**Background**

Foundries, press shops and car-body plants move castings, dies and spot-welding guns of several hundred kilograms. Their system integrators buy a floor-mounted six-axis robot arm from a catalogue and add grippers and cell controls. We want such an arm in our range, at 100 a year.

**Goals**

- Carry 360 kg, with a reach of 2,833 mm from axis 1 to the wrist centre.
- Axis speeds 1 to 6: 75, 65, 65, 120, 110 and 160°/s.
- Travel: axis 1 ±180°; axis 2 from 50° back to 90° forward of upright; axes 4 and 6 ±360°; axis 5 ±120°.
- Load moments of 2,400 N m about axes 4 and 5, and 1,420 N m about axis 6.
- Repeat a position within ±0.1 mm.
- Works cost, without the control cabinet, under 45,000 US dollars.

**Constraints**

- Mass at most 2,700 kg; width at most 1,400 mm over everything, for transport and aisles.
- A fork truck with 120 x 45 mm forks must be able to lift the whole robot.
- It is bolted down with M24 floor anchors.
- The tool face follows ISO 9409-1-200-6-M12: 200 mm pitch circle, M12 threads, 125 H7 bore, 12 H7 pin hole.
- The separate cabinet has a 15 kVA three-phase supply.
- The customer needs 32 signal cores at the elbow.
- Dust, spatter and splashing water are normal. The wrist is to be sealed to IP67.
- All axes hold their load when power fails.
- We have machining, gear-cutting, sheet-metal, welding, paint and assembly shops. Outside firms supply castings, forgings, mouldings, extrusions, heat treatment, electronics, bearings and drives.

**Design reasoning**

**What 360 kg does at full stretch**

The load weighs 360 x 9.81 = 3.53 kN. I split the reach into a shoulder 325 mm ahead of axis 1, a lower arm of 1,130 and a forearm of 1,373 that runs 260 above the elbow. In one line they would give 325 + 1,130 + √(1,373² + 260²) = 2,852 mm, but the linkage stops at 155°, short of that. There the wrist centre lies 2,484 along the lower arm and 345 across it from the shoulder, and reaches 325 + √(2,484² + 345²) = 2,833 mm. A forearm of 1,353, which gives 2,833 in one line, would end 19 short at the stop. The tool face is 230 beyond the wrist centre.

**Keeping the elbow's moment off the shoulder drive**

In a serial arm the elbow motor rides on the lower arm, and the shoulder drive holds everything. The payload alone asks 3.53 kN x 2.74 m = 9.7 kN m; with the arm's own weight I estimate 20.7 kN m. That is 66 % more than the 12.5 kN m that a 440 mm reducer is rated for. A counterweight that brings it down to 12.5 kN m weighs 8,200 / (9.81 x 0.5) = 1,670 kg on a 0.5 m lever, which breaks the mass limit.

I choose a parallelogram. The elbow motor stays on the turret and turns a crank, and a tie rod tilts the forearm. The shoulder drive now sees the payload at 1.13 m, or 4.0 kN m. I estimate 11.9 kN m in all for drive 2 and 9.1 for drive 3 with the load at the tool face. A load of 2,400 N m about axis 5 sits 0.45 m further out, which makes 9.1 + 3.53 x 0.45 = 10.7. On these estimates neither needs a spring or weight.

**Two shoulder drives on one line**

Both drives get a 9 kW motor and a 275:1 cycloidal reducer. The motor gives 57 x 275 = 15.7 kN m up to 1,500 rpm; the reducer is rated 12.5 kN m at 5 rpm and 22.5 at peak. At 65°/s the motor turns at 2,979 rpm, under its limit of 3,000.

Motors beside the reducers would make the robot narrower, but need a gear room on each side. In line, each motor ends 617 mm from the middle. That makes 1,234 mm, so the simple layout fits.

Each turret cheek is bored through at 448. The reducer's 440 flange passes it from outside, and an adapter then closes the bore and holds motor and carrier.

**The rod and its price in travel**

Crank and rear lever are both 410 long. As the linkage flattens, the rod's lever shrinks: at 155° between arm and crank it is 410 x sin 25° = 173 mm. Drive 3's peak then puts 22.5 / 0.173 = 130 kN in the rod. Across the bored eye that is 130,000 / (30 x 56) = 77 MPa on average. The shank bows 40 mm out of line, and pull and bending there add up to 29 + 47 = 76 MPa. The iron's grade isn't named yet; the peak at the eye's bore and fatigue must be worked out for it. I stop the linkage at 28° and 155°, short of both flat positions.

The rod runs 82 mm right of the middle, between the elbow's two taper roller bearings. The right one takes about nine tenths of its force.

**Slewing round the cables**

A motor in line with axis 1 would block the path of the leads. Motor 1 therefore stands to one side and drives a hollow 78:1 reducer through 27 and 81 teeth, 234:1 in all. Top speed needs 2,925 rpm. The 12.5 kN m peak turns the payload's 360 x 3.06² = 3,370 kg m² up to speed in no less than 0.35 s; the arm's own inertia adds to that.

The gears stand before the reducer, so their play is divided by 78. The mesh's 0.12 mm becomes 0.12 / 121.5 / 78 x 2,833 = 0.04 mm at the wrist.

**A wrist with its motors inside**

Motors 5 and 6 could sit behind the elbow, with nested shafts through the forearm. In the wrist they add only 15.2 x 9.81 x (1.03 + 1.37) = 360 N m to drive 3, and leave the tube free for leads. I put them there.

All three wrist axes use one 3 kW, 19 N m motor. Their ratios are 149, 157 and 111, so the motors offer 2.8, 3.0 and 2.1 kN m; the reducers set the limits at 2,450, 2,450 and 1,570 N m. Motor 5 lies across the housing and drives three spur gears under a cover. Motor 6 sits in the hand, and its lead enters through the hollow left trunnion, so no lead is exposed at the wrist.

**Iron for the links, tempered steel for the gears**

At 100 a year, patterns and core boxes pay for themselves. Welded boxes would need many bent plates, and still separate bearing bosses. Eleven structural designs are ductile iron sand castings, with 3 mm left on machined faces. The two wrist covers are aluminium A356, since their mass hangs at the far end.

The cost aim settles the gears. They are 42CrMo4, hardened and tempered to 330 HB before cutting and finish-hobbed last, with no carburising or tooth grinding. I estimate 750 MPa on the flanks at peak against 790 allowed, too close for an estimate: they must be rated to ISO 6336.

Pins, journals and rings are turned steel; panels and lids are laser-cut. Motors, reducers, bearings, seals and connectors are bought. Every motor has a spring-applied brake.

**Leads that twist**

Seven leads enter at the base and are clamped behind the panel. They rise through a 74 mm acetal liner on axis 1, with over a metre free for the twist. Two go on to the wrist and lie coiled in the forearm tube for axis 4. A 32-core lead ends at a socket on the elbow housing.

**Stopping a loaded arm**

Polyurethane buffers meet the lower arm 1° past each end of axis 2, and one meets the crank. On axis 1 a lug pushes a lever against one of two steel crush cups, which allows the full ±180°. A third steel cup on the lower arm meets the tie rod. The steel cups fold in a full-speed crash and are renewed.

**Assembly and service**

The base takes reducer 1 and then the turret. Lower arm and crank are joined and hoisted between the cheeks, and the shoulder reducers go in from outside. The built-up elbow, the rod, the forearm tube, the built-up wrist and the tool flange follow. The cable cover closes last, when the leads are plugged. Every reducer has grease points, and the encoder cells sit behind their own hatch in the base.

**Check against the brief**

- Payload: not shown for holding, as 11.9 against 12.5 kN m is a margin of only 5 % on an estimate; the arm's masses must be summed. At 65°/s (10.8 rpm) the reducer's rating is about 12.5 x (5 / 10.8)^0.3 = 9.9, so lasting fast work at full stretch is missed. Short lifts are to be tested, as are the tilting loads on the reducers' own bearings.
- Reach: met, 2,833 mm with the linkage at its 155° stop.
- Speeds: met without load, as the motors need at most 2,988 of 3,000 rpm. Lifting at full stretch and speed takes 11.9 x 1.13 = 13.5 kW from a 9 kW motor, half more than its rating. Until a test shows that motor and reducer bear short lifts at full speed, the controller must slow axis 2 there to 5 rpm, or 30°/s, which misses the 65 asked and lengthens the cycle. The reducer is rated for 12.5 kN m at that speed, and the lift takes 11.9 x 0.52 = 6.2 kW, which leaves the motor room for losses. Axis 3 takes up to 10.7 x 1.13 = 12.1 kW from its own 9 kW motor wherever the loaded forearm lies level. Until its motor is tested too, the controller must slow it there to 5 rpm as well, which takes 10.7 x 0.52 = 5.6 kW. Axes 4 to 6 at full moment and speed would take 5.0, 4.6 and 4.0 kW from 3 kW motors, so they need limits or larger motors. No such limit is in the model yet.
- Travel: met on the five axes named. The elbow folds only 127°, far less than a serial arm's, and with the arm fully back the crank's stop cuts this further.
- Wrist moments: axis 6 met for holding, 1,570 against 1,420 N m. Axes 4 and 5 have 50 N m left for the hand's own weight, which is about as much: to be worked out from its masses, then tested.
- Repeatability, IP67 at the wrist and splash-proofing elsewhere: to be tested.
- Mass: not shown. The model declares 2,450 kg, 9 % under the limit; the pieces must be summed.
- Width: met, 1,234 mm.
- Forks: they fit, as the pockets are 144 wide inside, with 52 above the screw heads. The lift and its balance are to be tested.
- Floor anchors, the tool face's holes and bore, and signal cores: met, with eight 28 mm holes, the standard's pattern and a 32-pole socket. The tool face's rim is 232 mm, not the standard's 250, and centres nothing. That miss stays open: the rim must grow unless the buyer agrees to it.
- Supply: missed at peaks. Raising both shoulder axes at full speed and stretch takes (11.9 + 10.7) x 1.13 = 26 kW, and axis 1's peak 12.5 x 1.31 = 16 kW. At 5 rpm both lifts still take (11.9 + 10.7) x 0.52 = 12 kW, and whether the losses fit in the rest isn't shown. The controller must cap the sum of all axes, which lengthens the cycle.
- Holding without power: brakes on all six motors; to be tested. The shoulder's must hold 11,900 / 275 = 43 N m, and no brake's torque is specified yet.
- Cost: not costed. Tempered gears, the shared wrist motor and like shoulder drives serve it.

Other weak spots remain. Axes 4 to 6 have no hard stops, so the leads through axes 4 and 5 depend on the controller. Its safe axis limits must be specified, or stops added. Thick places in the lower arm's right ear, the elbow housing's bell and the wrist's throat freeze late, and the forearm tube may keep a small void. Their feeding must be proved on a first pour.

design.py (build123d, millimetres) builds the pieces and their assembly, and ends with product, the parts list, where each made piece names the folder of its shop programs. Its other words: bodies: what moves as one, the first standing still; joins: how the copies of a body hold; joints: a tree, each at 0 in the pose drawn; stops: copies that meet at the end of a range; loops: pins that close a linkage; couples: gears, screws, belts and cables; followers: pushed along until they touch; cables: drawn only; order: each copy with the way it comes from, and how far; show: about six seconds of the product at work; stands: false if it is held, hung or bolted down; mounted: what a wall, door or bench holds; pushed: stays until it is moved on; yearly: how many are made in a year; spec: the ratings, loads, sizes and flows of such a product; drives: what moves each axis; tools: tool points with their payload. Part 1 of 5:

FILE: design.py
"""Six-axis parallelogram robot for 360 kg at 2833 mm. It faces -x; its left side is -y."""
import functools
import math
from typing import NamedTuple

from build123d import *


# ---------------------------------------------------------------- axes
SHOULDER_X, SHOULDER_Z = -325, 900
ARM_LENGTH = 1130            # lower arm and tie rod
CRANK_LENGTH = 410           # crank and rear lever of the elbow housing
ROD_Y = 82                   # the rod runs right of the middle plane
FOREARM_Z = 260              # axis 4 above the elbow
FOREARM_LENGTH = 1373        # elbow to wrist centre; it gives the full reach with axis 3 at its stop
FLANGE_X = 230               # wrist centre to tool face
LEAN, RISE = 20, 18          # lower arm back, forearm up

# ---------------------------------------------------------------- shop practice
STOCK = 3                    # left on cast faces that are machined
DRAFT = 0.03                 # slope of cored holes and bosses
LEAD_IN = 0.8                # chamfer on seats and spigots
SPOT_FACE = 2                # cut into a cast face under a head
SLIP = 0.04                  # clearance of a spigot, off the shaft
PLAY = 0.1                   # the same, in a large seat that is milled round
BORE_PLAY = 0.12             # on a seat over 200 that takes a bought spigot
REAMER_ROOM = 0.5            # drilled beyond a reamed hole
TIGHT = 0.08                 # interference of a pressed sleeve
BACKLASH = 0.06              # off the thickness of each tooth
DOWEL, LONG_DOWEL, DOWEL_DEPTH = (8, 20), (8, 32), 12        # a diamond pin clocks each joint that carries an axis's torque
DOWEL_DIAMOND = (6, 1)       # its width between the relieved sides, and that of its two lands
DOWEL_FIT = 0.02             # interference of its shank: p6
ZERO_HOLE = (6, 8)           # each axis has a pair, which takes the two pins of a gauge at its zero
PITCH = {3: 0.5, 4: 0.7, 5: 0.8, 6: 1, 8: 1.25, 10: 1.5, 12: 1.75, 16: 2, 20: 2.5}
FINE_PITCH = 1.5             # of the grease plugs and the user's socket
TAP_DRILL = {3: 2.5, 4: 3.3, 5: 4.2, 6: 5, 8: 6.8, 10: 8.5, 12: 10.2, 16: 14, 20: 17.5}
CLEARANCE = {3: 3.4, 4: 4.5, 5: 5.5, 6: 6.6, 8: 9, 10: 11, 12: 13.5, 16: 17.5}
HEAD = {3: 5.5, 4: 7, 5: 8.5, 6: 10, 8: 13, 10: 16, 12: 18, 16: 24}
COUNTERBORE = {5: 10, 6: 11, 8: 15, 10: 18, 12: 20, 16: 26}
COUNTERSINK = 2.24           # ISO 10642 head, times the thread
# Screws are of class 12.9. Screws and set screws get threadlocker, which also seals the holes that go through;
# covers, caps and the flanges round a grease room get liquid gasket. Neither is drawn

X, Y, Z = Vector(1, 0, 0), Vector(0, 1, 0), Vector(0, 0, 1)
SIDES = (-1, 1)              # left, right


# ================================================================ drawing aids
def frame(at, out, x=None):
    """A place whose z points along out."""
    return Location(Plane(origin=at, x_dir=x or (Z if abs(out.X) > 0.99 else X), z_dir=out))


def point(place, *p):
    return (place * Location(Vector(*p))).position


def heading(place, way):
    return point(place, way) - place.position


def polar(r, angle, z=0):
    return Vector(r * math.cos(math.radians(angle)), r * math.sin(math.radians(angle)), z)


def radial(spot, centre=Vector()):
    """A place at the spot whose x points away from the centre."""
    return Pos(spot) * Rot(0, 0, math.degrees(math.atan2(spot.Y - centre.Y, spot.X - centre.X)))


def ring(circle, count, z=0, start=0):
    """Even spots on a bolt circle."""
    return [polar(circle / 2, start + 360 * k / count, z) for k in range(count)]


def outline(corners):
    """A face through corners (u, v) or (u, v, radius)."""
    spots, runs = [Vector(c[0], c[1]) for c in corners], []
    for k, c in enumerate(corners):
        p = spots[k]
        if len(c) < 3:
            runs.append([p])
            continue
        a, b = (spots[k - 1] - p).normalized(), (spots[(k + 1) % len(spots)] - p).normalized()
        half = math.acos(a.dot(b)) / 2
        leg, crown = c[2] / math.tan(half), c[2] / math.sin(half) - c[2]
        runs.append([p + a * leg, p + (a + b).normalized() * crown, p + b * leg])
    edges = []
    for run, following in zip(runs, runs[1:] + runs[:1]):
        edges += [Edge.make_three_point_arc(*run)] if len(run) == 3 else []
        edges.append(Edge.make_line(run[-1], following[0]))
    face = Face(Wire(edges))
    return face if face.normal_at().Z > 0 else -face


def oval(circles, grow=0):
    """The taut line round circles (x, radius) that stand on the x axis."""
    circles = [(x, r + grow) for x, r in circles]
    tilt = [math.degrees(math.acos((a[1] - b[1]) / (b[0] - a[0]))) for a, b in zip(circles, circles[1:])]
    arcs = [(circles[-1], -tilt[-1], tilt[-1])]
    arcs += [(circles[k], tilt[k], tilt[k - 1]) for k in range(len(circles) - 2, 0, -1)]
    arcs += [(circles[0], tilt[0], 360 - tilt[0])]
    arcs += [(circles[k], -tilt[k - 1], -tilt[k]) for k in range(1, len(circles) - 1)]
    runs = [[X * x + polar(r, t) for t in (a, (a + b) / 2, b)] for (x, r), a, b in arcs]
    return Wire([e for run, following in zip(runs, runs[1:] + runs[:1]) for e in (Edge.make_three_point_arc(*run), Edge.make_line(run[-1], following[0]))])


def obround(length, width):
    return Face(oval([((width - length) / 2, width / 2), ((length - width) / 2, width / 2)]))


def oblong(u0, u1, v0, v1, r, r1=None):
    """A rectangle with corners of r at u0 and of r1 at u1."""
    return outline([(u0, v0, r), (u1, v0, r1 or r), (u1, v1, r1 or r), (u0, v1, r)])


def disc(d):
    return Face(Wire.make_circle(d / 2))


def slab(face, low, high, place=Location(), edge=0, ends=(0, -1)):
    """The face drawn out along the z of place, with the edges of its ends rounded."""
    with BuildPart() as part:
        extrude(Pos(0, 0, low) * face, high - low, dir=Z)
        if edge:
            fillet([e for end in ends for e in part.edges().group_by(Axis.Z)[end]], edge)
    return place * part.part


def across(face, y0, y1, edge=0, ends=(0, -1)):
    """A side outline (x, z) drawn out from y0 to y1; end 0 is the one at y1."""
    return slab(face, -max(y0, y1), -min(y0, y1), Location(Plane.XZ), edge, ends)


def turned(profile, place=Location()):
    """A profile of (r, z) or (r, z, fillet) revolved about the z of place."""
    with BuildPart() as part:
        revolve(Plane.XZ * outline(profile), Axis.Z)
    return place * part.part


def boss(d, root, tip, place, edge=2):
    """A drafted boss, d across at its tip."""
    return turned([(0, root), (d / 2 + DRAFT * abs(tip - root), root), (d / 2, tip, edge), (0, tip)], place)


def broken(profile, size=LEAD_IN, within=1000, sharp=()):
    """The profile, anticlockwise, with a chamfer on each square outside corner within that radius."""
    out = []
    for before, p, after in zip(profile[-1:] + profile, profile, profile[1:] + profile[:1]):
        a, b = Vector(*before) - Vector(*p), Vector(*after) - Vector(*p)
        if 0 < p[0] < within and p not in sharp and abs(a.dot(b)) < 1e-6 and b.cross(a).Z > 0 and min(a.length, b.length) > 2.2 * size:
            out += [(p[0] + v.X * size, p[1] + v.Y * size) for v in (a.normalized(), b.normalized())]
        else:
            out.append(p)
    return out


def flowing(rows, count=24):
    """Rows at even steps, on curves that pass through the given rows and never overshoot them."""
    steps = [math.hypot(b[0] - a[0], max(abs(v - u) for u, v in zip(a[1:5], b[1:5]))) for a, b in zip(rows, rows[1:])]
    rates = [[(v - u) / h for u, v in zip(a, b)] for a, b, h in zip(rows, rows[1:], steps)]
    slopes = [rates[0], *([2 * p * q / (p + q) if p * q > 0 else 0 for p, q in zip(a, b)] for a, b in zip(rates, rates[1:])), rates[-1]]
    out = []
    for i in range(count):
        s, k = i * sum(steps) / (count - 1), 0
        while k < len(steps) - 1 and s > steps[k]:
            s, k = s - steps[k], k + 1
        t, h = s / steps[k], steps[k]
        out.append([(1 + 2 * t) * (1 - t) ** 2 * a + t * (1 - t) ** 2 * h * p + t * t * (3 - 2 * t) * b + t * t * (t - 1) * h * q
                    for a, b, p, q in zip(rows[k], rows[k + 1], slopes[k], slopes[k + 1])])
    return out


def section(u0, u1, v0, v1, r, r1=None):
    """As oblong, with corners of cubic curves, which loft to plainer faces."""
    runs = []
    for (u, v), a, b, size in (((u0, v0), Y, X, r), ((u1, v0), -X, Y, r1 or r), ((u1, v1), -Y, -X, r1 or r), ((u0, v1), X, -Y, r)):
        runs.append([Vector(u, v) + way * size for way in (a, a * 0.448, b * 0.448, b)])
    return Face(Wire([e for run, following in zip(runs, runs[1:] + runs[:1]) for e in (Edge.make_bezier(*run), Edge.make_bezier(run[-1], following[0]))]))


def lofted(rows, plane=Plane.XY):
    """A smooth solid through rows (station, u0, u1, v0, v1, corner radius[, corner radius at u1])."""
    with BuildPart() as part:
        loft([plane.offset(row[0]) * section(*row[1:]) for row in flowing(rows)])
    return part.part


def domed(rim, crown, rows):
    """A solid that rises from the oval rim toward the oval crown; rows are (z, share of the way)."""
    with BuildPart() as part:
        loft([Pos(0, 0, z) * Face(oval([(a[0] + (b[0] - a[0]) * t, a[1] + (b[1] - a[1]) * t) for a, b in zip(rim, crown)])) for z, t in rows])
    return part.part


def inset(circles, by):
    return [(x, r - by) for x, r in circles]


def spaced(wire, count, z=0):
    return [wire.position_at((k / count + wire.edges()[0].length / 2 / wire.length) % 1) + Z * z for k in range(count)]


# ================================================================ machined features
class Holes(NamedTuple):
    """Like holes, drilled from spots along way. A counterbore rises behind the spot."""
    spots: list
    way: Vector
    d: float
    depth: float
    thread: float = 0        # tapped so deep
    counterbore: tuple = ()  # diameter, height
    countersink: float = 0
    through: bool = False
    reamed: bool = False
    fine: bool = False

    @property
    def pitch(self):
        return FINE_PITCH if self.fine else PITCH[self.d]

    @property
    def tap_drill(self):
        return self.d - FINE_PITCH if self.fine else TAP_DRILL[self.d]

    def solids(self):
        r = self.d / 2
        if self.thread and not self.through:
            core = self.tap_drill / 2
            wall = [(r, 0), (r, -self.thread), (core, -self.thread), (core, -self.depth)]
        elif self.reamed and not self.through:
            wall = [(r, 0), (r, -self.depth), (r - 0.1, -self.depth), (r - 0.1, -self.depth - REAMER_ROOM)]
        else:
            wall = [(r, 0), (r, -self.depth)]
        if self.countersink:
            mouth = [(0, 1), (self.countersink / 2, 1), (self.countersink / 2, 0), (r, r - self.countersink / 2)]
        elif self.counterbore:
            mouth = [(0, self.counterbore[1]), (self.counterbore[0] / 2, self.counterbore[1]), (self.counterbore[0] / 2, 0), (r, 0)]
        else:
            mouth = [(0, 1), (r, 1)]
        cutter = turned(mouth + wall[1:] + [(0, wall[-1][1])])
        return [place * cutter for place in self.places()]

    def places(self):
        return [frame(p, -self.way, Plane(p, z_dir=self.way).x_dir) for p in self.spots]

    def listed(self):
        return [{"male": False, "d": self.d, "pitch": self.pitch, "from": p, "to": p + self.way * self.thread} for p in self.spots]


def tapped(spots, way, d, length, wall=0):
    """Tapped holes for screws that go in by length; through, if the wall is given."""
    if wall:
        return Holes(spots, way, d, wall + 1, wall, through=True)
    return Holes(spots, way, d, length + 5 * PITCH[d], length + 2 * PITCH[d])


def dowel_seat(at):
    """A dowel stands at a place in a joint's face, whose z points out of the part that it is pressed into."""
    return Holes([at.position], heading(at, -Z), DOWEL[0], DOWEL_DEPTH, reamed=True)


def dowel_hole(at):
    """The hole in the other part."""
    return Holes([at.position], heading(at, Z), DOWEL[0], DOWEL[1] - DOWEL_DEPTH + 1, reamed=True)


def zero_hole(spot, way):
    return Holes([Vector(spot)], way, *ZERO_HOLE, reamed=True)


def grease_way(at, size, length):
    """The thread for a nipple that stands at a place, drilled on to that length."""
    return tapped([at.position], heading(at, -Z), *size)._replace(depth=length)


def plug_way(at, length, sunk=2 * SPOT_FACE):
    """The same for a plug, with the spot face that its collar seals on."""
    return grease_way(at, PLUG, length)._replace(fine=True, counterbore=(PLUG_FACE, sunk))


class Screws(NamedTuple):
    """Like screws. Their heads bear at spots, and they pass through grip before their thread holds."""
    d: int
    length: int
    grip: float
    spots: list
    way: Vector = -Z
    sunk: float = 0          # height of the counterbore
    flush: bool = False      # countersunk

    def at(self, place):
        return self._replace(spots=[point(place, p) for p in self.spots], way=heading(place, self.way))

    def holes(self, depth=None):
        return Holes(self.spots, self.way, CLEARANCE[self.d], (depth or self.grip) + 1, through=True,
                     counterbore=(COUNTERBORE[self.d], self.sunk) if self.sunk else (), countersink=COUNTERSINK * self.d * self.flush)

    def threads(self, wall=0):
        return tapped([p + self.way * self.grip for p in self.spots], self.way, self.d, self.length - self.grip, wall)

    @property
    def name(self):
        return f"{'Flush screw' if self.flush else 'Screw'} M{self.d}x{self.length}"


class Seat(NamedTuple):
    """A face at place, and bores below it: steps of (diameter, depth). The casting has them cored STOCK smaller."""
    place: Location
    steps: list
    through: bool = True     # the last step has no floor
    rise: float = STOCK + 1  # how far above the face the first step is cleared

    def solids(self, stock=0):
        profile = [(0, self.rise), (self.steps[0][0] / 2 - stock, self.rise)]
        for k, (d, depth) in enumerate(self.steps):
            last = k == len(self.steps) - 1
            floor = -depth + (0 if last and self.through else stock)
            lead, top = LEAD_IN * (k > 0 and not stock), profile[-1][1]
            profile += [(d / 2 - stock + lead, top)] * (k > 0) + [(d / 2, top - lead)] * bool(lead) + [(d / 2 - stock - DRAFT * (top - floor) * bool(stock), floor)]
        return [turned(profile + [(0, profile[-1][1])], self.place)]


class Rim(NamedTuple):
    """A flat band of that width inside an oval, faced at place."""
    place: Location
    circles: list
    width: float

    def solids(self, stock=0):
        hole = [oval(self.circles, -self.width - 2)] if self.width + 2 < min(r for _, r in self.circles) else []
        return [] if stock else [slab(Face(oval(self.circles, 2), hole), 0, STOCK + 1, self.place)]


def cutters(features, *stock):
    return [solid for feature in features for solid in feature.solids(*stock)]


def cored(body, seats):
    """The casting as it leaves the sand."""
    with BuildPart() as part:
        add(body)
        add(cutters(seats, STOCK), mode=Mode.SUBTRACT)
    return part.part


class Gear(NamedTuple):
    """Spur teeth of 20 degrees, from z = low to high, with a tooth on +x."""
    # The steel is hardened and tempered to 330 HB before it is cut, and the teeth are finish-hobbed last, to grade 6 of ISO 1328: no quench distorts them.
    # Their flanks see 750 MPa at most at the drives' peak, and bear 790 for good. They are not carburised and ground
    module: float
    teeth: int
    low: float
    high: float

    @property
    def pitch(self):
        return self.module * self.teeth / 2

    @property
    def tip(self):
        return self.pitch + self.module

    def face(self):
        slope = math.radians(20)
        base, root = self.pitch * math.cos(slope), self.pitch - 1.25 * self.module
        start, edges = max(base, root), []

        def half_tooth(r):
            roll = math.acos(min(base / r, 1))
            return 90 / self.teeth - math.degrees(BACKLASH / 2 / self.pitch + math.tan(roll) - roll - math.tan(slope) + slope)

        for k in range(self.teeth):
            middle, following = 360 * k / self.teeth, 360 * (k + 1) / self.teeth
            flanks = [[polar(r, middle + side * half_tooth(r)) for r in (start, 0.6 * start + 0.4 * self.tip, self.tip)] for side in SIDES]
            feet = [polar(root, middle + side * half_tooth(start)) for side in SIDES]
            edges += ([Edge.make_line(feet[0], flanks[0][0])] if start > root else []) + [Edge.make_three_point_arc(*flanks[0]), Edge.make_line(flanks[0][-1], flanks[1][-1])]
            edges += [Edge.make_three_point_arc(*flanks[1][::-1])] + ([Edge.make_line(flanks[1][0], feet[1])] if start > root else [])
            edges.append(Edge.make_line(feet[1], polar(root, following - half_tooth(start))))
        return Face(Wire(edges))


# ================================================================ frames of the links
SHOULDER = Pos(SHOULDER_X, 0, SHOULDER_Z)
ARM = SHOULDER * Rot(0, LEAN, 0)                     # lower arm along z
CRANK = SHOULDER * Rot(0, RISE, 0)                   # crank along x
TOP = Pos(0, 0, ARM_LENGTH)
ROD = CRANK * Pos(CRANK_LENGTH, ROD_Y, 0) * Rot(0, LEAN - RISE, 0)
ELBOW = ARM * TOP * Rot(0, RISE - LEAN, 0)           # forearm along -x
WRIST = ELBOW * Pos(-FOREARM_LENGTH, 0, FOREARM_Z)


# ================================================================ bought units
class Motor(NamedTuple):
    """An AC servo. Its flange is at z = 0, the shaft points to +z, and the plug and key lie on +x."""
    side: float
    length: float
    flange: float
    notch: float             # corner relief for the screws
    pilot: float
    circle: float
    screw: int
    shaft: float
    shaft_length: float
    key: tuple               # width, height, length, depth in the shaft
    cap: tuple               # encoder cap: diameter, length

    def screws(self, length):
        return Screws(self.screw, length, self.flange, ring(self.circle, 4, -self.flange, 45), Z)

    @property
    def key_z(self):
        return self.shaft_length - 3 - self.key[2] / 2

    @property
    def key_top(self):
        return self.shaft / 2 - self.key[3] + self.key[1]

    @property
    def key_place(self):
        return frame((self.shaft / 2 - self.key[3], 0, self.key_z), X, Z)

    @property
    def encoder_plug(self):
        return Vector(self.side / 2 + 42, 0, -self.length - 18)

    def keyway(self, low, high):
        """DIN 6885 keyway in a hub."""
        return Pos(0, -self.key[0] / 2, low) * Solid.make_box(self.key_top + 0.3, self.key[0], high - low)


MAIN = Motor(180, 256, 20, 31, 114.3, 200, 12, 42, 113, (12, 8, 60, 5), (96, 44))
LARGE = Motor(200, 256, 20, 36, 180, 215, 12, 42, 113, MAIN.key, MAIN.cap)
SMALL = Motor(130, 192, 12, 23, 110, 145, 8, 24, 55, (8, 7, 32, 4), (104, 18))
MAIN_PLUG = Vector(165, 0, -160)       # where the lead leaves the plug
SMALL_PLUG = Vector(74, 0, -165)       # middle of the plug
AIR = 0.08                             # between the parts of a bought unit


def motor_rooms(m):
    """Radius and z range of rotor stack, brake and encoder."""
    return [(0.28 * m.side, -0.66 * m.length, -25), (0.32 * m.side, -0.92 * m.length, -0.72 * m.length), (0.2 * m.side, 6 - m.length - m.cap[1], -0.96 * m.length)]


def make_stator(m):
    half, n = m.side / 2, m.notch
    with BuildPart() as part:
        with BuildSketch():
            RectangleRounded(m.side, m.side, m.side / 6)
        extrude(amount=-m.flange)
        with BuildSketch(Plane.XY.offset(-m.flange)):
            Rectangle(m.side, m.side)
            with GridLocations(m.side, m.side, 2, 2):
                RectangleRounded(2 * n, 2 * n, 5, mode=Mode.SUBTRACT)
        extrude(amount=m.flange - m.length)
        add(slab(disc(m.cap[0]), -m.length - m.cap[1], -m.length, edge=10, ends=(0,)))
        add(slab(disc(m.pilot - SLIP), 0, 3))
        if m is not SMALL:
            add([slab(disc(14), -m.length - 7, -m.length, Pos(u * (half - 12), v * (half - n - 10))) for u in SIDES for v in SIDES])
            add(slab(oblong(-20, 20, -17, 17, 8), 30, m.encoder_plug.X, frame(Z * m.encoder_plug.Z, X, Y), 5, (-1,)))
            add(slab(oblong(-34, 34, -60, 60, 10), half - 2, half + 30, frame(Z * (MAIN_PLUG.Z - 12), X, Y), 6, (-1,)))      # terminal box
            add(slab(disc(38), half, MAIN_PLUG.X + 18, frame(Z * (MAIN_PLUG.Z - 34), X), 9, (-1,)))                 # angled plug
            add(slab(disc(26), MAIN_PLUG.Z - 34, MAIN_PLUG.Z, Pos(MAIN_PLUG.X, 0, 0)))
        else:
            add(slab(oblong(-12, 12, -20, 20, 4), half - 2, half + 18, frame(Z * SMALL_PLUG.Z, X, Y)))
        if m is LARGE:
            for s in SIDES:                                          # lifting eyes
                eye = Vector(half - n - 12, s * (half + 20), -0.7 * m.length)
                add(slab(disc(20), -22, -14, frame(eye, Y * s)))
                with Locations(eye):
                    Torus(16, 4.5)
        add([slab(disc(2 * r), low, high) for r, low, high in motor_rooms(m)], mode=Mode.SUBTRACT)
        add(slab(disc(m.shaft + 2 * AIR), -m.length, 4), mode=Mode.SUBTRACT)
        add(m.screws(0).holes()._replace(depth=m.flange + 0.5).solids(), mode=Mode.SUBTRACT)
    return part.part


def make_rotor(m):
    (r, low, high), _, (_, _, tail) = motor_rooms(m)
    with BuildPart() as part:
        add(turned(broken([(0, tail - 6), (m.shaft / 2, tail - 6), (m.shaft / 2, low + AIR), (r - 0.5, low + AIR), (r - 0.5, high - AIR),
                           (m.shaft / 2, high - AIR), (m.shaft / 2, m.shaft_length), (0, m.shaft_length)])))
        add(m.key_place * make_key(m), mode=Mode.SUBTRACT)
    return part.part


def make_brake(m):
    r, low, high = motor_rooms(m)[1]
    return turned([(m.shaft / 2 + 1, low), (r, low), (r, high), (m.shaft / 2 + 1, high)])


def make_encoder(m):
    r, low, high = motor_rooms(m)[2]
    return turned([(0, low), (r, low), (r, high), (m.shaft / 2 + 1, high), (m.shaft / 2 + 1, high - 7), (0, high - 7)])


def make_key(m):
    return slab(obround(m.key[2], m.key[0]), 0, m.key[1])


class Reducer(NamedTuple):
    """A cycloidal reducer with its own main bearings and seal. The case flange seats at z = 0."""
    flange: tuple            # radius, thickness
    body: tuple              # radius, from, to
    carrier: tuple           # radius, from, to
    input: tuple             # bore radius, radius, from, to

    @property
    def waist(self):
        """The z range of the pin ring."""
        low, high = self.body[1:]
        return low + 0.35 * (high - low), low + 0.6 * (high - low)


REDUCER_1 = Reducer((235, 28), (200, -50, 100), (183, -48, 140), (47, 64, -40, 188))
REDUCER_2 = Reducer((220, 27), (192, -52, 63), (178, -50, 71), (0, 36, -58, 66))
REDUCER_4 = Reducer((135, 23), (110, -62, 26), (98, -75, 21), (32, 48, -55, 39))
REDUCER_5 = Reducer((130, 20), (108, -40, 21), (96, -38, 19), (0, 30, -30, 28))
REDUCER_6 = Reducer((105, 48), (85, -3, 63), (75, 0, 68), (0, 22, 0, 55))


def make_case(unit, holes, lid=0):
    (flange, thick), (r, low, high), bore, (a, b) = unit.flange, unit.body, unit.carrier[0] + AIR, unit.waist
    r -= SLIP / 2
    with BuildPart() as part:
        add(turned(broken([(bore, low), (r, low), (r, 0), (flange, 0), (flange, thick), (r, thick), (r, high), (bore, high),
                           (bore, b), (bore - 8, b), (bore - 8, a), (bore, a)])))
        if lid:
            add(turned([(unit.input[1] + 0.5, low - lid), (r - 2, low - lid), (r - 2, low), (unit.input[1] + 0.5, low)]))
        add(cutters(holes), mode=Mode.SUBTRACT)
    return part.part


def make_carrier(unit, holes, nose=None, recess=None):
    (r, low, high), bore, (a, b) = unit.carrier, unit.input[1] + AIR, unit.waist
    with BuildPart() as part:
        add(turned(broken([(bore, low), (r, low), (r, a - AIR), (r - 8, a - AIR), (r - 8, b + AIR), (r, b + AIR), (r, high), (bore, high),
                           (bore, b), (bore + 3, b), (bore + 3, a), (bore, a)])))
        if nose:
            add(slab(disc(nose[0] - SLIP), *nose[1:]))
        if recess:
            add(slab(disc(recess[0]), *recess[1:]), mode=Mode.SUBTRACT)
        add(cutters(holes), mode=Mode.SUBTRACT)
    return part.part


def make_input(unit, holes=(), motor=None, depth=0, seal=None):
    """The sun shaft. It takes a gear on its end, or the keyed shaft of a motor: from above by depth, from below if that is negative."""
    (bore, r, low, high), (a, b) = unit.input, unit.waist
    with BuildPart() as part:
        add(turned(broken([(bore, low), (r, low), (r, a + AIR), (r + 3, a + AIR), (r + 3, b - AIR), (r, b - AIR), (r, high), (bore, high)])))
        if motor:
            span = (high - depth, high) if depth > 0 else (low, low - depth)
            add([slab(disc(motor.shaft), *span), motor.keyway(*span)], mode=Mode.SUBTRACT)
        if seal:
            add(slab(disc(seal[1]), low, low + seal[2]), mode=Mode.SUBTRACT)
        if holes:
            add(cutters(holes), mode=Mode.SUBTRACT)
    return part.part


RING_FIT = 0.02                        # interference of a bearing's ring: m5 on the shaft, N7 in the housing


class Bearing(NamedTuple):
    bore: float
    outside: float
    width: float

    @property
    def shaft(self):
        return self.bore + (RING_FIT if self.bore > 30 else RING_FIT / 2)        # k5 in a small bearing

    @property
    def housing(self):
        return self.outside - RING_FIT


# Bearings (ISO 15, ISO 355) and lip seals (DIN 3760): bore, outside, width
B_6205, B_6010, B_6016, B_6028 = Bearing(25, 52, 15), Bearing(50, 80, 16), Bearing(80, 125, 22), Bearing(140, 210, 33)
B_2216, B_ROD, B_32016 = Bearing(80, 140, 40), Bearing(49, 84, 48), Bearing(80, 125, 29)
BASE_SEAL, ELBOW_SEAL, ELBOW_SHAFT_SEAL = (90, 110, 12), (95, 125, 10), (80, 110, 10)
FOREARM_SEAL, HAND_SEAL, SLEEVE_SEAL = (170, 200, 15), (80, 100, 10), (60, 90, 8)
EDGE = 1                               # chamfer of their rings
FLOAT = 0.5                            # room beside a bearing whose shaft a reducer locates
TRUNNION_SHIM = (63, 80, 1)            # DIN 988, chosen to set the preload of the elbow's taper rollers


def race(size, taper):
    """The line between the two rings: a ball track, or a cone that opens toward +z."""
    bore, outside, width = size
    depth = (outside - bore) / 2
    r = bore / 2 + 0.4 * depth
    if taper:
        return [(r - 0.1 * depth, 0), (r + 0.25 * depth, width)]
    return [(r, 0), (r, 0.3 * width), (r + 0.3 * depth, 0.3 * width), (r + 0.3 * depth, 0.7 * width), (r, 0.7 * width), (r, width)]


def make_inner_ring(size, taper=False):
    r, width = size[0] / 2, size[2]
    return turned([(r, EDGE), (r + EDGE, 0), *race(size, taper), (r + EDGE, width), (r, width - EDGE)])


def make_outer_ring(size, taper=False):
    track = [(r + AIR, z + (0 if z in (0, size[2]) else math.copysign(AIR, z - size[2] / 2))) for r, z in race(size, taper)]
    r, width = size[1] / 2, size[2]
    return turned([(r - EDGE, 0), (r, EDGE), (r, width - EDGE), (r - EDGE, width), *track[::-1]])


def make_lip_seal(size):
    """It is open toward -z, where it holds the grease back."""
    lip, r, width = size[0] / 2, size[1] / 2, size[2]
    return turned([(r - EDGE, 0), (r, EDGE), (r, width), (lip + 2, width), (lip, 2), (lip, 1), (lip + 3, 1), (lip + 4, width - 2), (r - 2, width - 2), (r - 2, 0)])


def make_shim(size):
    return slab(disc(size[1] - 0.2) - disc(size[0] + 0.2), 0, size[2])


MAIN_LEAD, WRIST_LEAD, USER_LEAD, ENCODER_LEAD, EARTH_LEAD, CELL_LEAD = 18, 11, 10, 6, 4, 3          # diameters
PAIR = 7                               # the two leads for the wrist lie so far each side of their middle
GROMMET_THICK, GROMMET_SQUEEZE = 12, 1


def make_grommet(size, d, spots):
    """A rubber plug for a round or oval hole of that size, pierced for its leads, which it grips. It is slit to take them from the side"""
    length, width = (v + GROMMET_SQUEEZE for v in size)
    with BuildPart() as part:
        add(slab(obround(length, width) if length > width else disc(width), -GROMMET_THICK / 2, GROMMET_THICK / 2, edge=2))
        with Locations(*spots):
            Cylinder(d / 2, GROMMET_THICK, mode=Mode.SUBTRACT)
    return part.part


@functools.cache
def make_screw(d, length, flush=False):
    """ISO 4762, or ISO 10642 if flush."""
    r, head = d / 2, (COUNTERSINK * d if flush else HEAD[d]) / 2
    top = 0 if flush else d
    crown = [(r, r - head), (head, 0)] if flush else [(r, 0), (head, 0), (head, 0.9 * d), (head - 0.1 * d, d)]
    with BuildPart() as part:
        add(turned([(0, -length), (r - 0.6, -length), (r, 0.6 - length), *crown, (0, top)]))
        with BuildSketch(Plane.XY.offset(top)):
            RegularPolygon({3: 2.5, 4: 3, 5: 4, 6: 5, 8: 6, 10: 8, 12: 10, 16: 14}[d] / (2.6 if flush else 2), 6, major_radius=False)
        extrude(amount=-d * (0.4 if flush else 0.55), mode=Mode.SUBTRACT)
    return part.part


SET_SCREW = (8, 10)          # ISO 4026
PLUG, PLUG_COLLAR, PLUG_FACE = (12, 12), (17, 4), 20         # DIN 908: thread, collar with its captive seal, and the spot face under it
COVER_PLUG = (8, 8)          # ISO 4026
EYE_THREAD = (16, 27)        # DIN 580; they lift base and turret, and the whole robot goes on its fork pockets
# Stop buffers of polyurethane, 95 Shore A and about 50 MPa stiff, which bear a third of their height
REAR_BUFFER, CRANK_BUFFER, STOP_STUD = (100, 80), (100, 50), (12, 20)
FRONT_BUFFER, FRONT_PLATE = (70, 120, 45), 10
FRONT_BUFFER_SCREWS = Screws(8, 25, FRONT_PLATE, [Vector(0, 35 * s, FRONT_PLATE) for s in SIDES])
NIPPLE_THREAD = (8, 8)


def make_set_screw(d, length):
    with BuildPart() as part:
        add(turned([(0, -length), (d / 2 - 0.6, -length), (d / 2, 0.6 - length), (d / 2, 0), (0, 0)]))
        with BuildSketch():
            RegularPolygon(d / 4, 6, major_radius=False)
        extrude(amount=-4, mode=Mode.SUBTRACT)
    return part.part


def make_round_dowel(d, length):
    return turned(broken([(0, 0), (d / 2, 0), (d / 2, length), (0, length)]))


def make_dowel(d, length):
    """Its shank is pressed in. Its head is relieved along x, which lies toward the spigot or round dowel that centres the joint."""
    (width, land), shank, r = DOWEL_DIAMOND, (d + DOWEL_FIT) / 2, (d - SLIP) / 2
    diamond = outline([(u * s, v * s) for s in SIDES for u, v in ((land / 2, -r), (width / 2, 0), (land / 2, r), (0, d / 2 + 0.5))])
    with BuildPart() as part:
        add(turned(broken([(0, 0), (shank, 0), (shank, DOWEL_DEPTH), (r, DOWEL_DEPTH), (r, length), (0, length)])))
        add(slab(disc(2 * d) - diamond, DOWEL_DEPTH, length), mode=Mode.SUBTRACT)
    return part.part


def make_eye_bolt():
    d, length = EYE_THREAD
    with BuildPart() as part:
        add(turned([(0, -length), (d / 2, -length), (d / 2, 0), (17.5, 0), (17.5, 6), (9, 13), (0, 13)]))
        with Locations(Pos(0, 0, 31) * Rot(90, 0, 0)):
            Torus(24, 6.5)
    return part.part


def make_stop_buffer(d, height):
    stud, length = STOP_STUD
    return turned([(0, -length), (stud / 2, -length), (stud / 2, 0), (d / 2, 0), (d / 2, height, 3), (0, height)])


def make_front_buffer_plate():
    with BuildPart() as part:
        with BuildSketch():
            RectangleRounded(*FRONT_BUFFER[:2], 5)
        extrude(amount=FRONT_PLATE)
        add(FRONT_BUFFER_SCREWS.holes().solids(), mode=Mode.SUBTRACT)
    return part.part


def make_front_buffer_pad():
    """It is bonded to its plate, and pierced for the heads of the screws."""
    with BuildPart() as part:
        with BuildSketch(Plane.XY.offset(FRONT_PLATE)):
            RectangleRounded(*FRONT_BUFFER[:2], 5)
            with Locations(*[(p.X, p.Y) for p in FRONT_BUFFER_SCREWS.spots]):
                Circle(COUNTERBORE[FRONT_BUFFER_SCREWS.d] / 2, mode=Mode.SUBTRACT)
        extrude(amount=FRONT_BUFFER[2])
    return part.part


def make_grease_plug():
    (d, length), (collar, height) = PLUG, PLUG_COLLAR
    with BuildPart() as part:
        add(turned([(0, -length), (d / 2 - 0.6, -length), (d / 2, 0.6 - length), (d / 2, 0), (collar / 2, 0), (collar / 2, height, 0.5), (0, height)]))
        with BuildSketch(Plane.XY.offset(height)):
            RegularPolygon(3, 6, major_radius=False)
        extrude(amount=-7, mode=Mode.SUBTRACT)
    return part.part


def make_nipple():
    d, length = NIPPLE_THREAD
    with BuildPart() as part:
        add(turned([(0, -length), (d / 2, -length), (d / 2, 8), (2.5, 11), (3.5, 14), (2, 17), (0, 17)]))
        with BuildSketch():
            RegularPolygon(5.5, 6, major_radius=False)
        extrude(amount=5)
    return part.part


def stud(size, fine=False):
    return [{"male": True, "d": size[0], "pitch": FINE_PITCH if fine else PITCH[size[0]], "from": [0, 0, 0], "to": [0, 0, -size[1]]}]


# ================================================================ axis 1 drive
NECK_Z = 200
AT_REDUCER_1 = Pos(0, 0, NECK_Z)
BASE_CIRCLE, DECK_CIRCLE = 436, 330
BASE_RING = Screws(12, 50, REDUCER_1.flange[1], ring(BASE_CIRCLE, 24, REDUCER_1.flange[1], 7.5))
CARRIER_1_Z = NECK_Z + REDUCER_1.carrier[2]
DECK_Z, ROOF_Z = 385, 453
DECK_SCREWS = Screws(16, 70, DECK_Z - SPOT_FACE - CARRIER_1_Z, ring(DECK_CIRCLE, 18, DECK_Z - SPOT_FACE, 5)[:15], sunk=2 * SPOT_FACE)        # all round but for the pinion
BASE_DOWEL, DECK_DOWEL = Pos(BASE_CIRCLE / 2, 0), radial(polar(DECK_CIRCLE / 2, 175, REDUCER_1.carrier[2]))

CENTRE_GEAR, PINION_1 = Gear(3, 81, 0, 30), Gear(3, 27, 90, 126)
MOTOR_1_ANGLE, MOTOR_1_Z = -26, 510
MOTOR_1_AT = polar(CENTRE_GEAR.pitch + PINION_1.pitch, MOTOR_1_ANGLE, MOTOR_1_Z)
AT_MOTOR_1 = frame(MOTOR_1_AT, -Z, -Y)
AT_ROTOR_1 = frame(MOTOR_1_AT, -Z, polar(1, MOTOR_1_ANGLE))
AT_INPUT_1 = AT_REDUCER_1 * Rot(0, 0, MOTOR_1_ANGLE)
PILOT_DEPTH = 2              # a gear sits so far over the end of its input shaft
AT_CENTRE_GEAR = AT_INPUT_1 * Pos(0, 0, REDUCER_1.input[3] - PILOT_DEPTH)


def wheel_profile(gear, unit, bore):
    """A wheel that is centred on the end of a reducer's input and screwed to it."""
    pilot = unit.input[1] + SLIP / 2
    return broken([(pilot, 0), (gear.tip, 0), (gear.tip, gear.high), (bore, gear.high), (bore, PILOT_DEPTH), (pilot, PILOT_DEPTH)], 0.5, gear.pitch)


def pinion_profile(gear, motor, hub, start, relief=0, steps=()):
    """A pinion with a long hub, drawn from the motor's flange; steps are (radius, end) of thinner lengths before the hub."""
    rounds = [*steps, (hub, gear.low)]
    outside = [p for (r, end), begin in zip(rounds, [start, *(z for _, z in steps)]) for p in ((r, begin), (r, end))]
    bore = motor.shaft / 2 + 0.01
    inside = [(relief, gear.high), (relief, motor.shaft_length + 5), (bore, motor.shaft_length + 5)] if relief else [(bore, gear.high)]
    return broken([(bore, start), *outside, (gear.tip, gear.low), (gear.tip, gear.high), *inside], 0.5, gear.pitch, sharp=inside[1:])


def set_screw_hole(motor, hub, z):
    return tapped([Vector(hub, 0, z)], -X, SET_SCREW[0], 0, hub - motor.key_top + 1)


def set_screw_place(motor, z):
    return frame((motor.key_top + SET_SCREW[1], 0, z), X)


CENTRE_GEAR_PROFILE = wheel_profile(CENTRE_GEAR, REDUCER_1, 47)
CENTRE_GEAR_SCREWS = Screws(8, 40, CENTRE_GEAR.high - PILOT_DEPTH, ring(111, 6, CENTRE_GEAR.high))
CENTRE_GEAR_HOLES = CENTRE_GEAR_SCREWS.holes()
PINION_1_HUB, PINION_1_SCREW_Z = 34, 66
PINION_1_PROFILE = pinion_profile(PINION_1, MAIN, PINION_1_HUB, 46)
PINION_1_HOLE = set_screw_hole(MAIN, PINION_1_HUB, PINION_1_SCREW_Z)


def toothed(profile, gear, holes=(), keyway=None):
    rim = gear.pitch - 1.5 * gear.module
    with BuildPart() as part:
        add(turned([(min(r, rim), z) for r, z in profile]))
        if keyway:
            add(keyway, mode=Mode.SUBTRACT)
        if holes:
            add(cutters(holes), mode=Mode.SUBTRACT)
        extrude(Pos(0, 0, gear.low) * Face(gear.face().outer_wire(), [Wire.make_circle(rim)]), gear.high - gear.low, dir=Z)
    return part.part


def make_centre_gear():
    return toothed(CENTRE_GEAR_PROFILE, CENTRE_GEAR, [CENTRE_GEAR_HOLES])


def make_pinion_1():
    return toothed(PINION_1_PROFILE, PINION_1, [PINION_1_HOLE], MAIN.keyway(0, PINION_1.high))


# The cable sleeve hangs by its collar and is pressed in for 30. A lip seal in the foot of the reducer's input runs at 4.6 m/s on the track at its far end,
# which is induction-hardened to 56 HRC and plunge-ground, in one holding with the seat
SLEEVE_1_Z, SLEEVE_1_LENGTH, SLEEVE_1_BORE, SLEEVE_1_D, SLEEVE_1_COLLAR = 462, 312, 80, 91, (98, 4)
SLEEVE_1_SEAT, SLEEVE_1_GRIP, SLEEVE_1_TRACK = 92, 30, (BASE_SEAL[0], 36)
SLEEVE_1_PROFILE = broken([(SLEEVE_1_BORE / 2, -SLEEVE_1_LENGTH), (SLEEVE_1_TRACK[0] / 2 - 1.5, -SLEEVE_1_LENGTH), (SLEEVE_1_TRACK[0] / 2, 4 - SLEEVE_1_LENGTH),
                           (SLEEVE_1_TRACK[0] / 2, SLEEVE_1_TRACK[1] - SLEEVE_1_LENGTH), (SLEEVE_1_D / 2, SLEEVE_1_TRACK[1] + 2 - SLEEVE_1_LENGTH), (SLEEVE_1_D / 2, -SLEEVE_1_GRIP - 2),
                           ((SLEEVE_1_SEAT + TIGHT) / 2, -SLEEVE_1_GRIP), ((SLEEVE_1_SEAT + TIGHT) / 2, 0), (SLEEVE_1_COLLAR[0] / 2, 0), (SLEEVE_1_COLLAR[0] / 2, SLEEVE_1_COLLAR[1]),
                           (SLEEVE_1_BORE / 2, SLEEVE_1_COLLAR[1])], 1)
# An acetal liner with flared mouths keeps the leads off the steel
AT_LINER, LINER_BORE, LINER_COLLAR = Pos(0, 0, SLEEVE_1_Z + SLEEVE_1_COLLAR[1]), 74, (88, 4)
LINER_LENGTH = SLEEVE_1_LENGTH + SLEEVE_1_COLLAR[1] + 2
LINER_PROFILE = [(LINER_BORE / 2 + 1.5, -LINER_LENGTH), (SLEEVE_1_BORE / 2 - 0.5, -LINER_LENGTH), ((SLEEVE_1_BORE - 2 * PLAY) / 2, 2 - LINER_LENGTH), ((SLEEVE_1_BORE - 2 * PLAY) / 2, -42),
                 ((SLEEVE_1_BORE + TIGHT) / 2, -40), ((SLEEVE_1_BORE + TIGHT) / 2, 0), (LINER_COLLAR[0] / 2, 0), (LINER_COLLAR[0] / 2, LINER_COLLAR[1]),
                 (LINER_BORE / 2 + 4, LINER_COLLAR[1]), (LINER_BORE / 2, -6), (LINER_BORE / 2, 5 - LINER_LENGTH)]
AT_BASE_SEAL = AT_INPUT_1 * frame(Z * (REDUCER_1.input[2] + BASE_SEAL[2]), -Z)
# Grease is pumped in until it shows at the plug in the roof; it drains through the carrier, whose plug faces the base's hatch
GREASE_IN_1, GREASE_OUT_1 = Pos(polar(100, 45, ROOF_Z)), Pos(polar(100, 135, ROOF_Z - SPOT_FACE))
DRAIN_1 = frame(polar(100, 90, REDUCER_1.carrier[1]), -Z)


def make_base_sleeve():
    return turned(SLEEVE_1_PROFILE)


def make_sleeve_liner():
    return turned(LINER_PROFILE)


# ================================================================ base
FOOT_Z, PLATE_Z = 5, 34
BASE_PLAN = [(-432, -208, 30), (-292, -445, 30), (295, -445, 40), (455, -225, 30), (455, 225, 30), (295, 445, 40), (-292, 445, 30), (-432, 208, 30)]
CONE = [(0, PLATE_Z - 5), (404, PLATE_Z - 5), (404, PLATE_Z + 1), (390, PLATE_Z + 3, 12), (254, 184, 12), (235, 186, 3), (235, NECK_Z + STOCK), (0, NECK_Z + STOCK)]
CONE_ROOM = [(0, -1), (110, -1), (110, PLATE_Z + 2, 6), (336, PLATE_Z + 2, 10), (222, 163, 8), (0, 163)]
BASE_RIBS = (48, 132, 180, 228, 270, 312)
BOX_FRONT, BOX_BACK, BOX_HALF, BOX_TOP, BOX_STEP, BOX_WALL = 302, 518, 184, 287, 186, 22
BOX_SIDE = [(120, FOOT_Z + 2), (BOX_BACK, FOOT_Z + 2), (BOX_BACK, BOX_TOP), (BOX_FRONT, BOX_TOP, 12), (BOX_FRONT, BOX_STEP, 16), (120, BOX_STEP)]
BOX_ROOM = [(160, PLATE_Z + 1), (BOX_BACK - BOX_WALL, PLATE_Z + 1), (BOX_BACK - BOX_WALL, BOX_TOP - BOX_WALL), (BOX_FRONT + BOX_WALL, BOX_TOP - BOX_WALL, 8),
            (BOX_FRONT + BOX_WALL, 160, 20), (160, 160)]
HATCH_Y, HATCH_Z = 384, 98
FEET = [frame((x, y * side, 0), -Z, polar(1, angle * side)) for x, y, angle in ((-325, 304, 59), (340, 306, 126)) for side in SIDES]
FOOT_PAD = [(-95, 36), (95, 36)]
ANCHOR_D = 28                # for M24 floor bolts
ANCHORS = [(x, y * side) for x, y in ((-275, 392), (-380, 214), (280, 395), (402, 228)) for side in SIDES]
BASE_EYES = [Vector(x, y * side, 54) for x, y in ((-362, 267), (352, 305)) for side in SIDES]

AT_PANEL = frame((BOX_BACK, 0, 155), X, Y)
PANEL_SIZE, PANEL_THICK = (344, 236), 5
PANEL_SCREWS = Screws(6, 16, PANEL_THICK, [Vector(u, v, PANEL_THICK) for u in (-145, 0, 145) for v in (-102, 102)] + [Vector(145 * s, 0, PANEL_THICK) for s in SIDES])
# Three sizes of rectangular connector, so that no plug fits another's socket: 24 B for axes 1 to 3, 16 B for axes 4 to 6, 10 B for the user
SOCKET_CUTS, SOCKET_SCREW_PITCH = [(112, 35), (86, 35), (65, 35)], [(130, 32), (103, 32), (83, 32)]
SOCKET_FLANGE, SOCKET_HEIGHT, SOCKET_LATCH, SOCKET_DEPTH = 4, 29, 66, 22
SOCKETS = [Vector(-56, v, PANEL_THICK) for v in (60, 0, -60)]
SOCKET_SCREWS = [Screws(4, 10, SOCKET_FLANGE, [Vector(a * u / 2, b * v / 2, SOCKET_FLANGE) for a in SIDES for b in SIDES]) for u, v in SOCKET_SCREW_PITCH]
BOARD_SIZE, BOARD_THICK, BOARD_AT, BOARD_HOLES = (90, 50), 1.6, Vector(72, 42), [Vector(u * 40, v * 20) for u in SIDES for v in SIDES]
STANDOFF_D, STANDOFF_LENGTH = 4.2, 12
AT_BOARD = AT_PANEL * Pos(BOARD_AT.X, BOARD_AT.Y, PANEL_THICK - STANDOFF_LENGTH) * Rot(180, 0, 0)
BOARD_SCREWS = Screws(3, 8, BOARD_THICK, [p + Z * BOARD_THICK for p in BOARD_HOLES])
# A split clamp on four posts grips all seven leads behind the sockets, and comes out with the panel
BASE_LEADS = {"motor 1": (0, 0, MAIN_LEAD), "motor 2": (0, -34, MAIN_LEAD), "motor 3": (0, 34, MAIN_LEAD),           # socket, place along it, diameter
              "motor 4": (1, 0, WRIST_LEAD), "motor 5": (1, 18, WRIST_LEAD), "motor 6": (1, -18, WRIST_LEAD), "user": (2, 0, USER_LEAD)}
PANEL_CLAMP_SIZE, PANEL_POST_LENGTH, POST_THREAD = (104, 148, 20), 60, (8, 8)
PANEL_POSTS = [Vector(28 * a, 30 * b) for a in SIDES for b in SIDES]
PANEL_CLAMP_AT = Pos(SOCKETS[1].X, SOCKETS[1].Y, -PANEL_POST_LENGTH)
PANEL_POST_SCREWS = Screws(8, 20, PANEL_THICK, [p + Z * (PANEL_POST_LENGTH + PANEL_THICK) for p in PANEL_POSTS]).at(PANEL_CLAMP_AT)
PANEL_CLAMP_THREADS = Holes(PANEL_POSTS, -Z, POST_THREAD[0], 11, 10.5)
# One earth terminal lies on the panel and one on the faced top of a post in the base, both on bare metal
AT_EARTH, AT_BASE_EARTH = AT_PANEL * Pos(40, 0) * Rot(180, 0, 0), Pos(120, 95, 125) * Rot(0, 0, 180)
EARTH_SCREW, BASE_EARTH_SCREW = (Screws(5, length, 3, [Z * 3]) for length in (8, 12))
AT_HATCH = frame((8, HATCH_Y, HATCH_Z), Y)
HATCH_SIZE, HATCH_THICK = (210, 108), 5
HATCH_SCREWS = Screws(6, 16, HATCH_THICK, [Vector(u, 41 * s, HATCH_THICK) for u in (-90, 0, 90) for s in SIDES], flush=True)
# The cells sit inside the hatch, so the panel stays on while they are changed
BATTERY_SIZE, AT_BATTERY = (60, 50, 20), AT_HATCH * Rot(180, 0, 0)
BATTERY_SCREWS = Screws(4, 8, 3, [Vector(38 * s, 0, 3) for s in SIDES])
HATCH_HOLES = [HATCH_SCREWS.holes(), BATTERY_SCREWS.at(AT_HATCH.inverse() * AT_BATTERY).threads(HATCH_THICK)]

# The turret's lug pushes a lever aside until it meets a crush cup, a degree and a half past each end of axis 1. The cup bears the drive's peak, 47 kN, as it is.
# Hit at full speed, it folds, stops the loaded arm with the motor's rotor and gears, and is renewed.
# The cups stand close to the lug, which spares the pivot; its shoulder is sunk in a bore
AT_STOP_LEVER = Pos(476, 0, BOX_TOP + 10)
STOP_LEVER, STOP_THICK, STOP_SWING = [(-170, 18), (0, 40)], 25, 21
STOP_PIVOT, STOP_THREAD = (25, 60, 36, 18), (20, 27)                             # ISO 7379: shoulder, its length, head, head's height
STOP_PLAY = 1.4                              # under that head, for the lever's plate as it is rolled and painted
PIVOT_SUNK, PIVOT_BOSS_D = STOP_PIVOT[1] - STOP_THICK - STOP_PLAY, 64
STOP_LEVER_HOLE = Holes([Z * STOP_THICK], -Z, STOP_PIVOT[0], STOP_THICK + 1, through=True, reamed=True)
CUP_D, CUP_BORE, CUP_LENGTH, CUP_END, CUP_NOSE = 36, 27, 82, 12, 20
CUP_ALONG, CUP_LEAN = 105, 8                 # where its nose first touches the lever; it leans toward the way that the lever folds it
STOP_TAPER = math.degrees(math.asin((STOP_LEVER[1][1] - STOP_LEVER[0][1]) / -STOP_LEVER[0][0]))
AT_CUPS = [AT_STOP_LEVER * Rot(0, 0, s * (STOP_TAPER - STOP_SWING)) * Pos(-CUP_ALONG, s * STOP_LEVER[1][1], STOP_THICK / 2) * Rot(0, 0, -s * CUP_LEAN)
           * frame((-CUP_NOSE / 2, s * CUP_LENGTH, 0), -Y * s, Z) for s in SIDES]
CUP_PROFILE = [(CUP_BORE / 2, 0), (CUP_D / 2, 0), (CUP_D / 2, CUP_LENGTH - 3), (CUP_NOSE / 2, CUP_LENGTH), (0, CUP_LENGTH), (0, CUP_LENGTH - CUP_END), (CUP_BORE / 2, CUP_LENGTH - CUP_END)]
ABUTMENT = (56, 38)                          # width and thickness. A screw draws the cup's rim against it, and slides back through it as the cup folds
CUP_SCREW = Screws(10, 120, ABUTMENT[1] + CUP_LENGTH - CUP_END, [Z * -ABUTMENT[1]], Z, flush=True)
CUP_THREAD = CUP_SCREW.threads(CUP_END)
STOP_PAD_R, STOP_PAD_ANGLE, STOP_PAD_Z = 256, 28, (272, 312)                     # on the turret's skirt
ZERO_BOSS_X = -290

BASE_SEATS = [Seat(AT_REDUCER_1, [(480, 0), (2 * REDUCER_1.body[0] + BORE_PLAY, 38)]), *(Rim(foot, FOOT_PAD, 36) for foot in FEET),
              Seat(AT_STOP_LEVER, [(PIVOT_BOSS_D + 8, 0), (STOP_PIVOT[0], PIVOT_SUNK)], through=False), Seat(AT_BASE_EARTH, [(50, 0)], through=False)]
BASE_HOLES = [BASE_RING.at(AT_REDUCER_1).threads(), dowel_seat(AT_REDUCER_1 * BASE_DOWEL), tapped(BASE_EYES, -Z, EYE_THREAD[0], EYE_THREAD[1]),
              PANEL_SCREWS.at(AT_PANEL).threads(), HATCH_SCREWS.at(AT_HATCH).threads(), BASE_EARTH_SCREW.at(AT_BASE_EARTH).threads(),
              tapped([AT_STOP_LEVER.position - Z * PIVOT_SUNK], -Z, STOP_THREAD[0], 0, STOP_THREAD[1] + 1), *(CUP_SCREW.at(at).holes(ABUTMENT[1]) for at in AT_CUPS), zero_hole((ZERO_BOSS_X, 0, 174), X),
              *(tapped([Vector(465, BOX_HALF * s, z) for z in (73, 123)], -Y * s, 10, 10) for s in SIDES)]


@functools.cache
def base_body():
    with BuildPart() as part:
        add([slab(oblong(-32, 24, -ABUTMENT[0] / 2, ABUTMENT[0] / 2, 2, 20), -ABUTMENT[1], 0, at) for at in AT_CUPS])
        Box(2 * BOX_BACK, 2 * BOX_HALF, 4 * BOX_TOP, mode=Mode.INTERSECT)
        add(slab(oblong(242, 330, -118, 118, 40, 5), 150, BOX_TOP - 4, edge=8, ends=(-1,)))      # block before the box
        add(slab(disc(2 * STOP_PAD_R + 12), BOX_STEP - 2, BOX_TOP), mode=Mode.SUBTRACT)
        add(slab(outline(BASE_PLAN), FOOT_Z, PLATE_Z, edge=5, ends=(-1,)))
        add([slab(Face(oval(FOOT_PAD)), -FOOT_Z - 1, STOCK, foot) for foot in FEET])
        add(turned(CONE))
        add(across(outline(BOX_SIDE), -BOX_HALF, BOX_HALF, 6))
        add(slab(disc(24), BOX_TOP - 3, BOX_TOP + 10, Pos(493, -140), 5, (-1,)))
        add(slab(oblong(ZERO_BOSS_X, -240, -22, 22, 8), 135, 190, edge=4, ends=(-1,)))
        add(slab(oblong(-112, 128, 180, HATCH_Y, 12), 20, 162, edge=6, ends=(-1,)))               # hatch boss
        add([slab(disc(44), PLATE_Z - 2, p.Z, Pos(p.X, p.Y), 3, (-1,)) for p in BASE_EYES])
        add(turned(CONE_ROOM), mode=Mode.SUBTRACT)
        add(across(outline(BOX_ROOM), BOX_WALL - BOX_HALF, BOX_HALF - BOX_WALL, 6), mode=Mode.SUBTRACT)
        add(slab(disc(PIVOT_BOSS_D), -PIVOT_SUNK - STOP_THREAD[1] - 1, STOCK, AT_STOP_LEVER))
        add(slab(oblong(-128, 128, -86, 86, 16), -BOX_WALL - 2, 1, AT_PANEL), mode=Mode.SUBTRACT)
        add(slab(oblong(-76, 76, -28, 28, 16), -130, 1, AT_HATCH), mode=Mode.SUBTRACT)
        add(slab(oblong(-86, 102, 200, HATCH_Y - 24, 12), PLATE_Z + 1, 140, edge=8), mode=Mode.SUBTRACT)
        add([Rot(0, 0, a) * across(outline([(175, 20), (350, 20), (350, 50), (240, 175), (206, 175), (206, 130)]), -12, 12) for a in BASE_RIBS])
        add(boss(40, PLATE_Z - AT_BASE_EARTH.position.Z, STOCK, AT_BASE_EARTH))
        with Locations(*[(x, y, PLATE_Z / 2) for x, y in ANCHORS]):
            Cylinder(ANCHOR_D / 2, 2 * PLATE_Z, mode=Mode.SUBTRACT)
    return part.part


def machined(body, seats, holes):
    with BuildPart() as part:
        add(body)
        add(cutters(seats), mode=Mode.SUBTRACT)
        if holes:
            add(cutters(holes), mode=Mode.SUBTRACT)
    return part.part


def make_base():
    return machined(base_body(), BASE_SEATS, BASE_HOLES)


def stop_lever_flat():
    return Face(oval(STOP_LEVER))


def make_stop_lever():
    with BuildPart() as part:
        extrude(stop_lever_flat(), STOP_THICK, dir=Z)
        add(STOP_LEVER_HOLE.solids(), mode=Mode.SUBTRACT)
    return part.part


def make_stop_pivot():
    (shoulder, neck, head, height), (d, length) = STOP_PIVOT, STOP_THREAD
    r = (shoulder - SLIP) / 2
    with BuildPart() as part:
        add(turned([(0, -length), (d / 2, -length), (d / 2, 0), (r, 0), (r, neck), (head / 2, neck), (head / 2, neck + height, 1.5), (0, neck + height)]))
        with BuildSketch(Plane.XY.offset(neck + height)):
            RegularPolygon(6, 6, major_radius=False)
        extrude(amount=-10, mode=Mode.SUBTRACT)
    return part.part


def make_crush_cup():
    return drilled(CUP_PROFILE, [CUP_THREAD])


def post_threads(length):
    return tapped([Z * length], -Z, POST_THREAD[0], 15)


def make_post(length):
    with BuildPart() as part:
        with BuildSketch():
            RegularPolygon(6.5, 6, major_radius=False)
        extrude(amount=length)
        add(slab(disc(POST_THREAD[0]), -POST_THREAD[1], 0))
        add(post_threads(length).solids(), mode=Mode.SUBTRACT)
    return part.part


def make_panel_clamp():
    with BuildPart() as part:
        with BuildSketch():
            RectangleRounded(*PANEL_CLAMP_SIZE[:2], 8)
            for n, u, d in BASE_LEADS.values():
                with Locations((u, SOCKETS[n].Y)):
                    Circle(d / 2, mode=Mode.SUBTRACT)
        extrude(amount=-PANEL_CLAMP_SIZE[2])
        add(PANEL_CLAMP_THREADS.solids(), mode=Mode.SUBTRACT)
    return part.part


PANEL_RADIUS = HATCH_RADIUS = 12
PANEL_HOLES = [Holes([BOARD_AT + p + Z * PANEL_THICK for p in BOARD_HOLES], -Z, STANDOFF_D, PANEL_THICK + 1, through=True),
               EARTH_SCREW.at(AT_PANEL.inverse() * AT_EARTH).threads(PANEL_THICK), PANEL_POST_SCREWS.holes(),
               *(s.at(Pos(p)).threads(PANEL_THICK) for s, p in zip(SOCKET_SCREWS, SOCKETS))]


def panel_flat():
    with BuildSketch() as flat:
        RectangleRounded(*PANEL_SIZE, PANEL_RADIUS)
        with Locations(*[(p.X, p.Y) for p in PANEL_SCREWS.spots]):
            Circle(CLEARANCE[PANEL_SCREWS.d] / 2, mode=Mode.SUBTRACT)
        for p, size in zip(SOCKETS, SOCKET_CUTS):
            with Locations((p.X, p.Y)):
                RectangleRounded(*size, 3, mode=Mode.SUBTRACT)
    return flat.face()


def make_connector_panel():
    flat = panel_flat()
    with BuildPart() as part:
        extrude(flat, PANEL_THICK)
        add(cutters(PANEL_HOLES), mode=Mode.SUBTRACT)
    return part.part


def hatch_flat():
    with BuildSketch() as flat:
        RectangleRounded(*HATCH_SIZE, HATCH_RADIUS)
    return flat.face()


def make_base_hatch():
    flat = hatch_flat()
    with BuildPart() as part:
        extrude(flat, HATCH_THICK)
        add(cutters(HATCH_HOLES), mode=Mode.SUBTRACT)
    return part.part


def make_socket(n):
    """A bulkhead housing with its latch and a key in its mouth."""
    (length, width), (u, v) = SOCKET_CUTS[n], SOCKET_SCREW_PITCH[n]
    with BuildPart() as part:
        with BuildSketch():
            RectangleRounded(u + 10, v + 11, 4)
        extrude(amount=SOCKET_FLANGE)
        with BuildSketch():
            RectangleRounded(length + 6, width + 6, 5)
        extrude(amount=SOCKET_HEIGHT)
        with BuildSketch():
            RectangleRounded(length - 1, width - 1, 3)
        extrude(amount=-SOCKET_DEPTH)
        with BuildSketch(Plane.XY.offset(SOCKET_HEIGHT)):
            RectangleRounded(length - 2, width - 2, 3)
            with Locations((length / 2 - 10, width / 2 - 2)):
                Rectangle(4, 6, mode=Mode.SUBTRACT)
        extrude(amount=-16, mode=Mode.SUBTRACT)
        add(across(oblong(-length / 2 + 3, length / 2 - 3, 12, SOCKET_LATCH, 8), width / 2 + 2, width / 2 + 6))
        add(SOCKET_SCREWS[n].holes().solids(), mode=Mode.SUBTRACT)
    return part.part


def make_battery_board():
    with BuildPart() as part:
        with BuildSketch():
            Rectangle(*BOARD_SIZE)
            with Locations(*BOARD_HOLES):
                Circle(1.6, mode=Mode.SUBTRACT)
        extrude(amount=BOARD_THICK)
    return part.part


def make_standoff():
    return turned([(1.5, 0), (STANDOFF_D / 2, 0), (STANDOFF_D / 2, STANDOFF_LENGTH), (1.5, STANDOFF_LENGTH)])


def make_earth_terminal():
    with BuildPart() as part:
        add(slab(oblong(-22, 7, -8, 8, 4), 0, EARTH_SCREW.grip))
        add(slab(oblong(-22, -10, -8, 8, 4), 0, 10))
        add(EARTH_SCREW.holes().solids(), mode=Mode.SUBTRACT)
    return part.part


def make_battery_pack():
    with BuildPart() as part:
        add(slab(oblong(-45, 45, -9, 9, 4), 0, BATTERY_SCREWS.grip))
        Box(*BATTERY_SIZE, align=(Align.CENTER, Align.CENTER, Align.MIN))
        add(BATTERY_SCREWS.holes().solids(), mode=Mode.SUBTRACT)
    return part.part


# ================================================================ shoulder drives
HUB_Y, CHEEK_IN, CHEEK_OUT, CHEEK_R = 200, 205, 283, 254
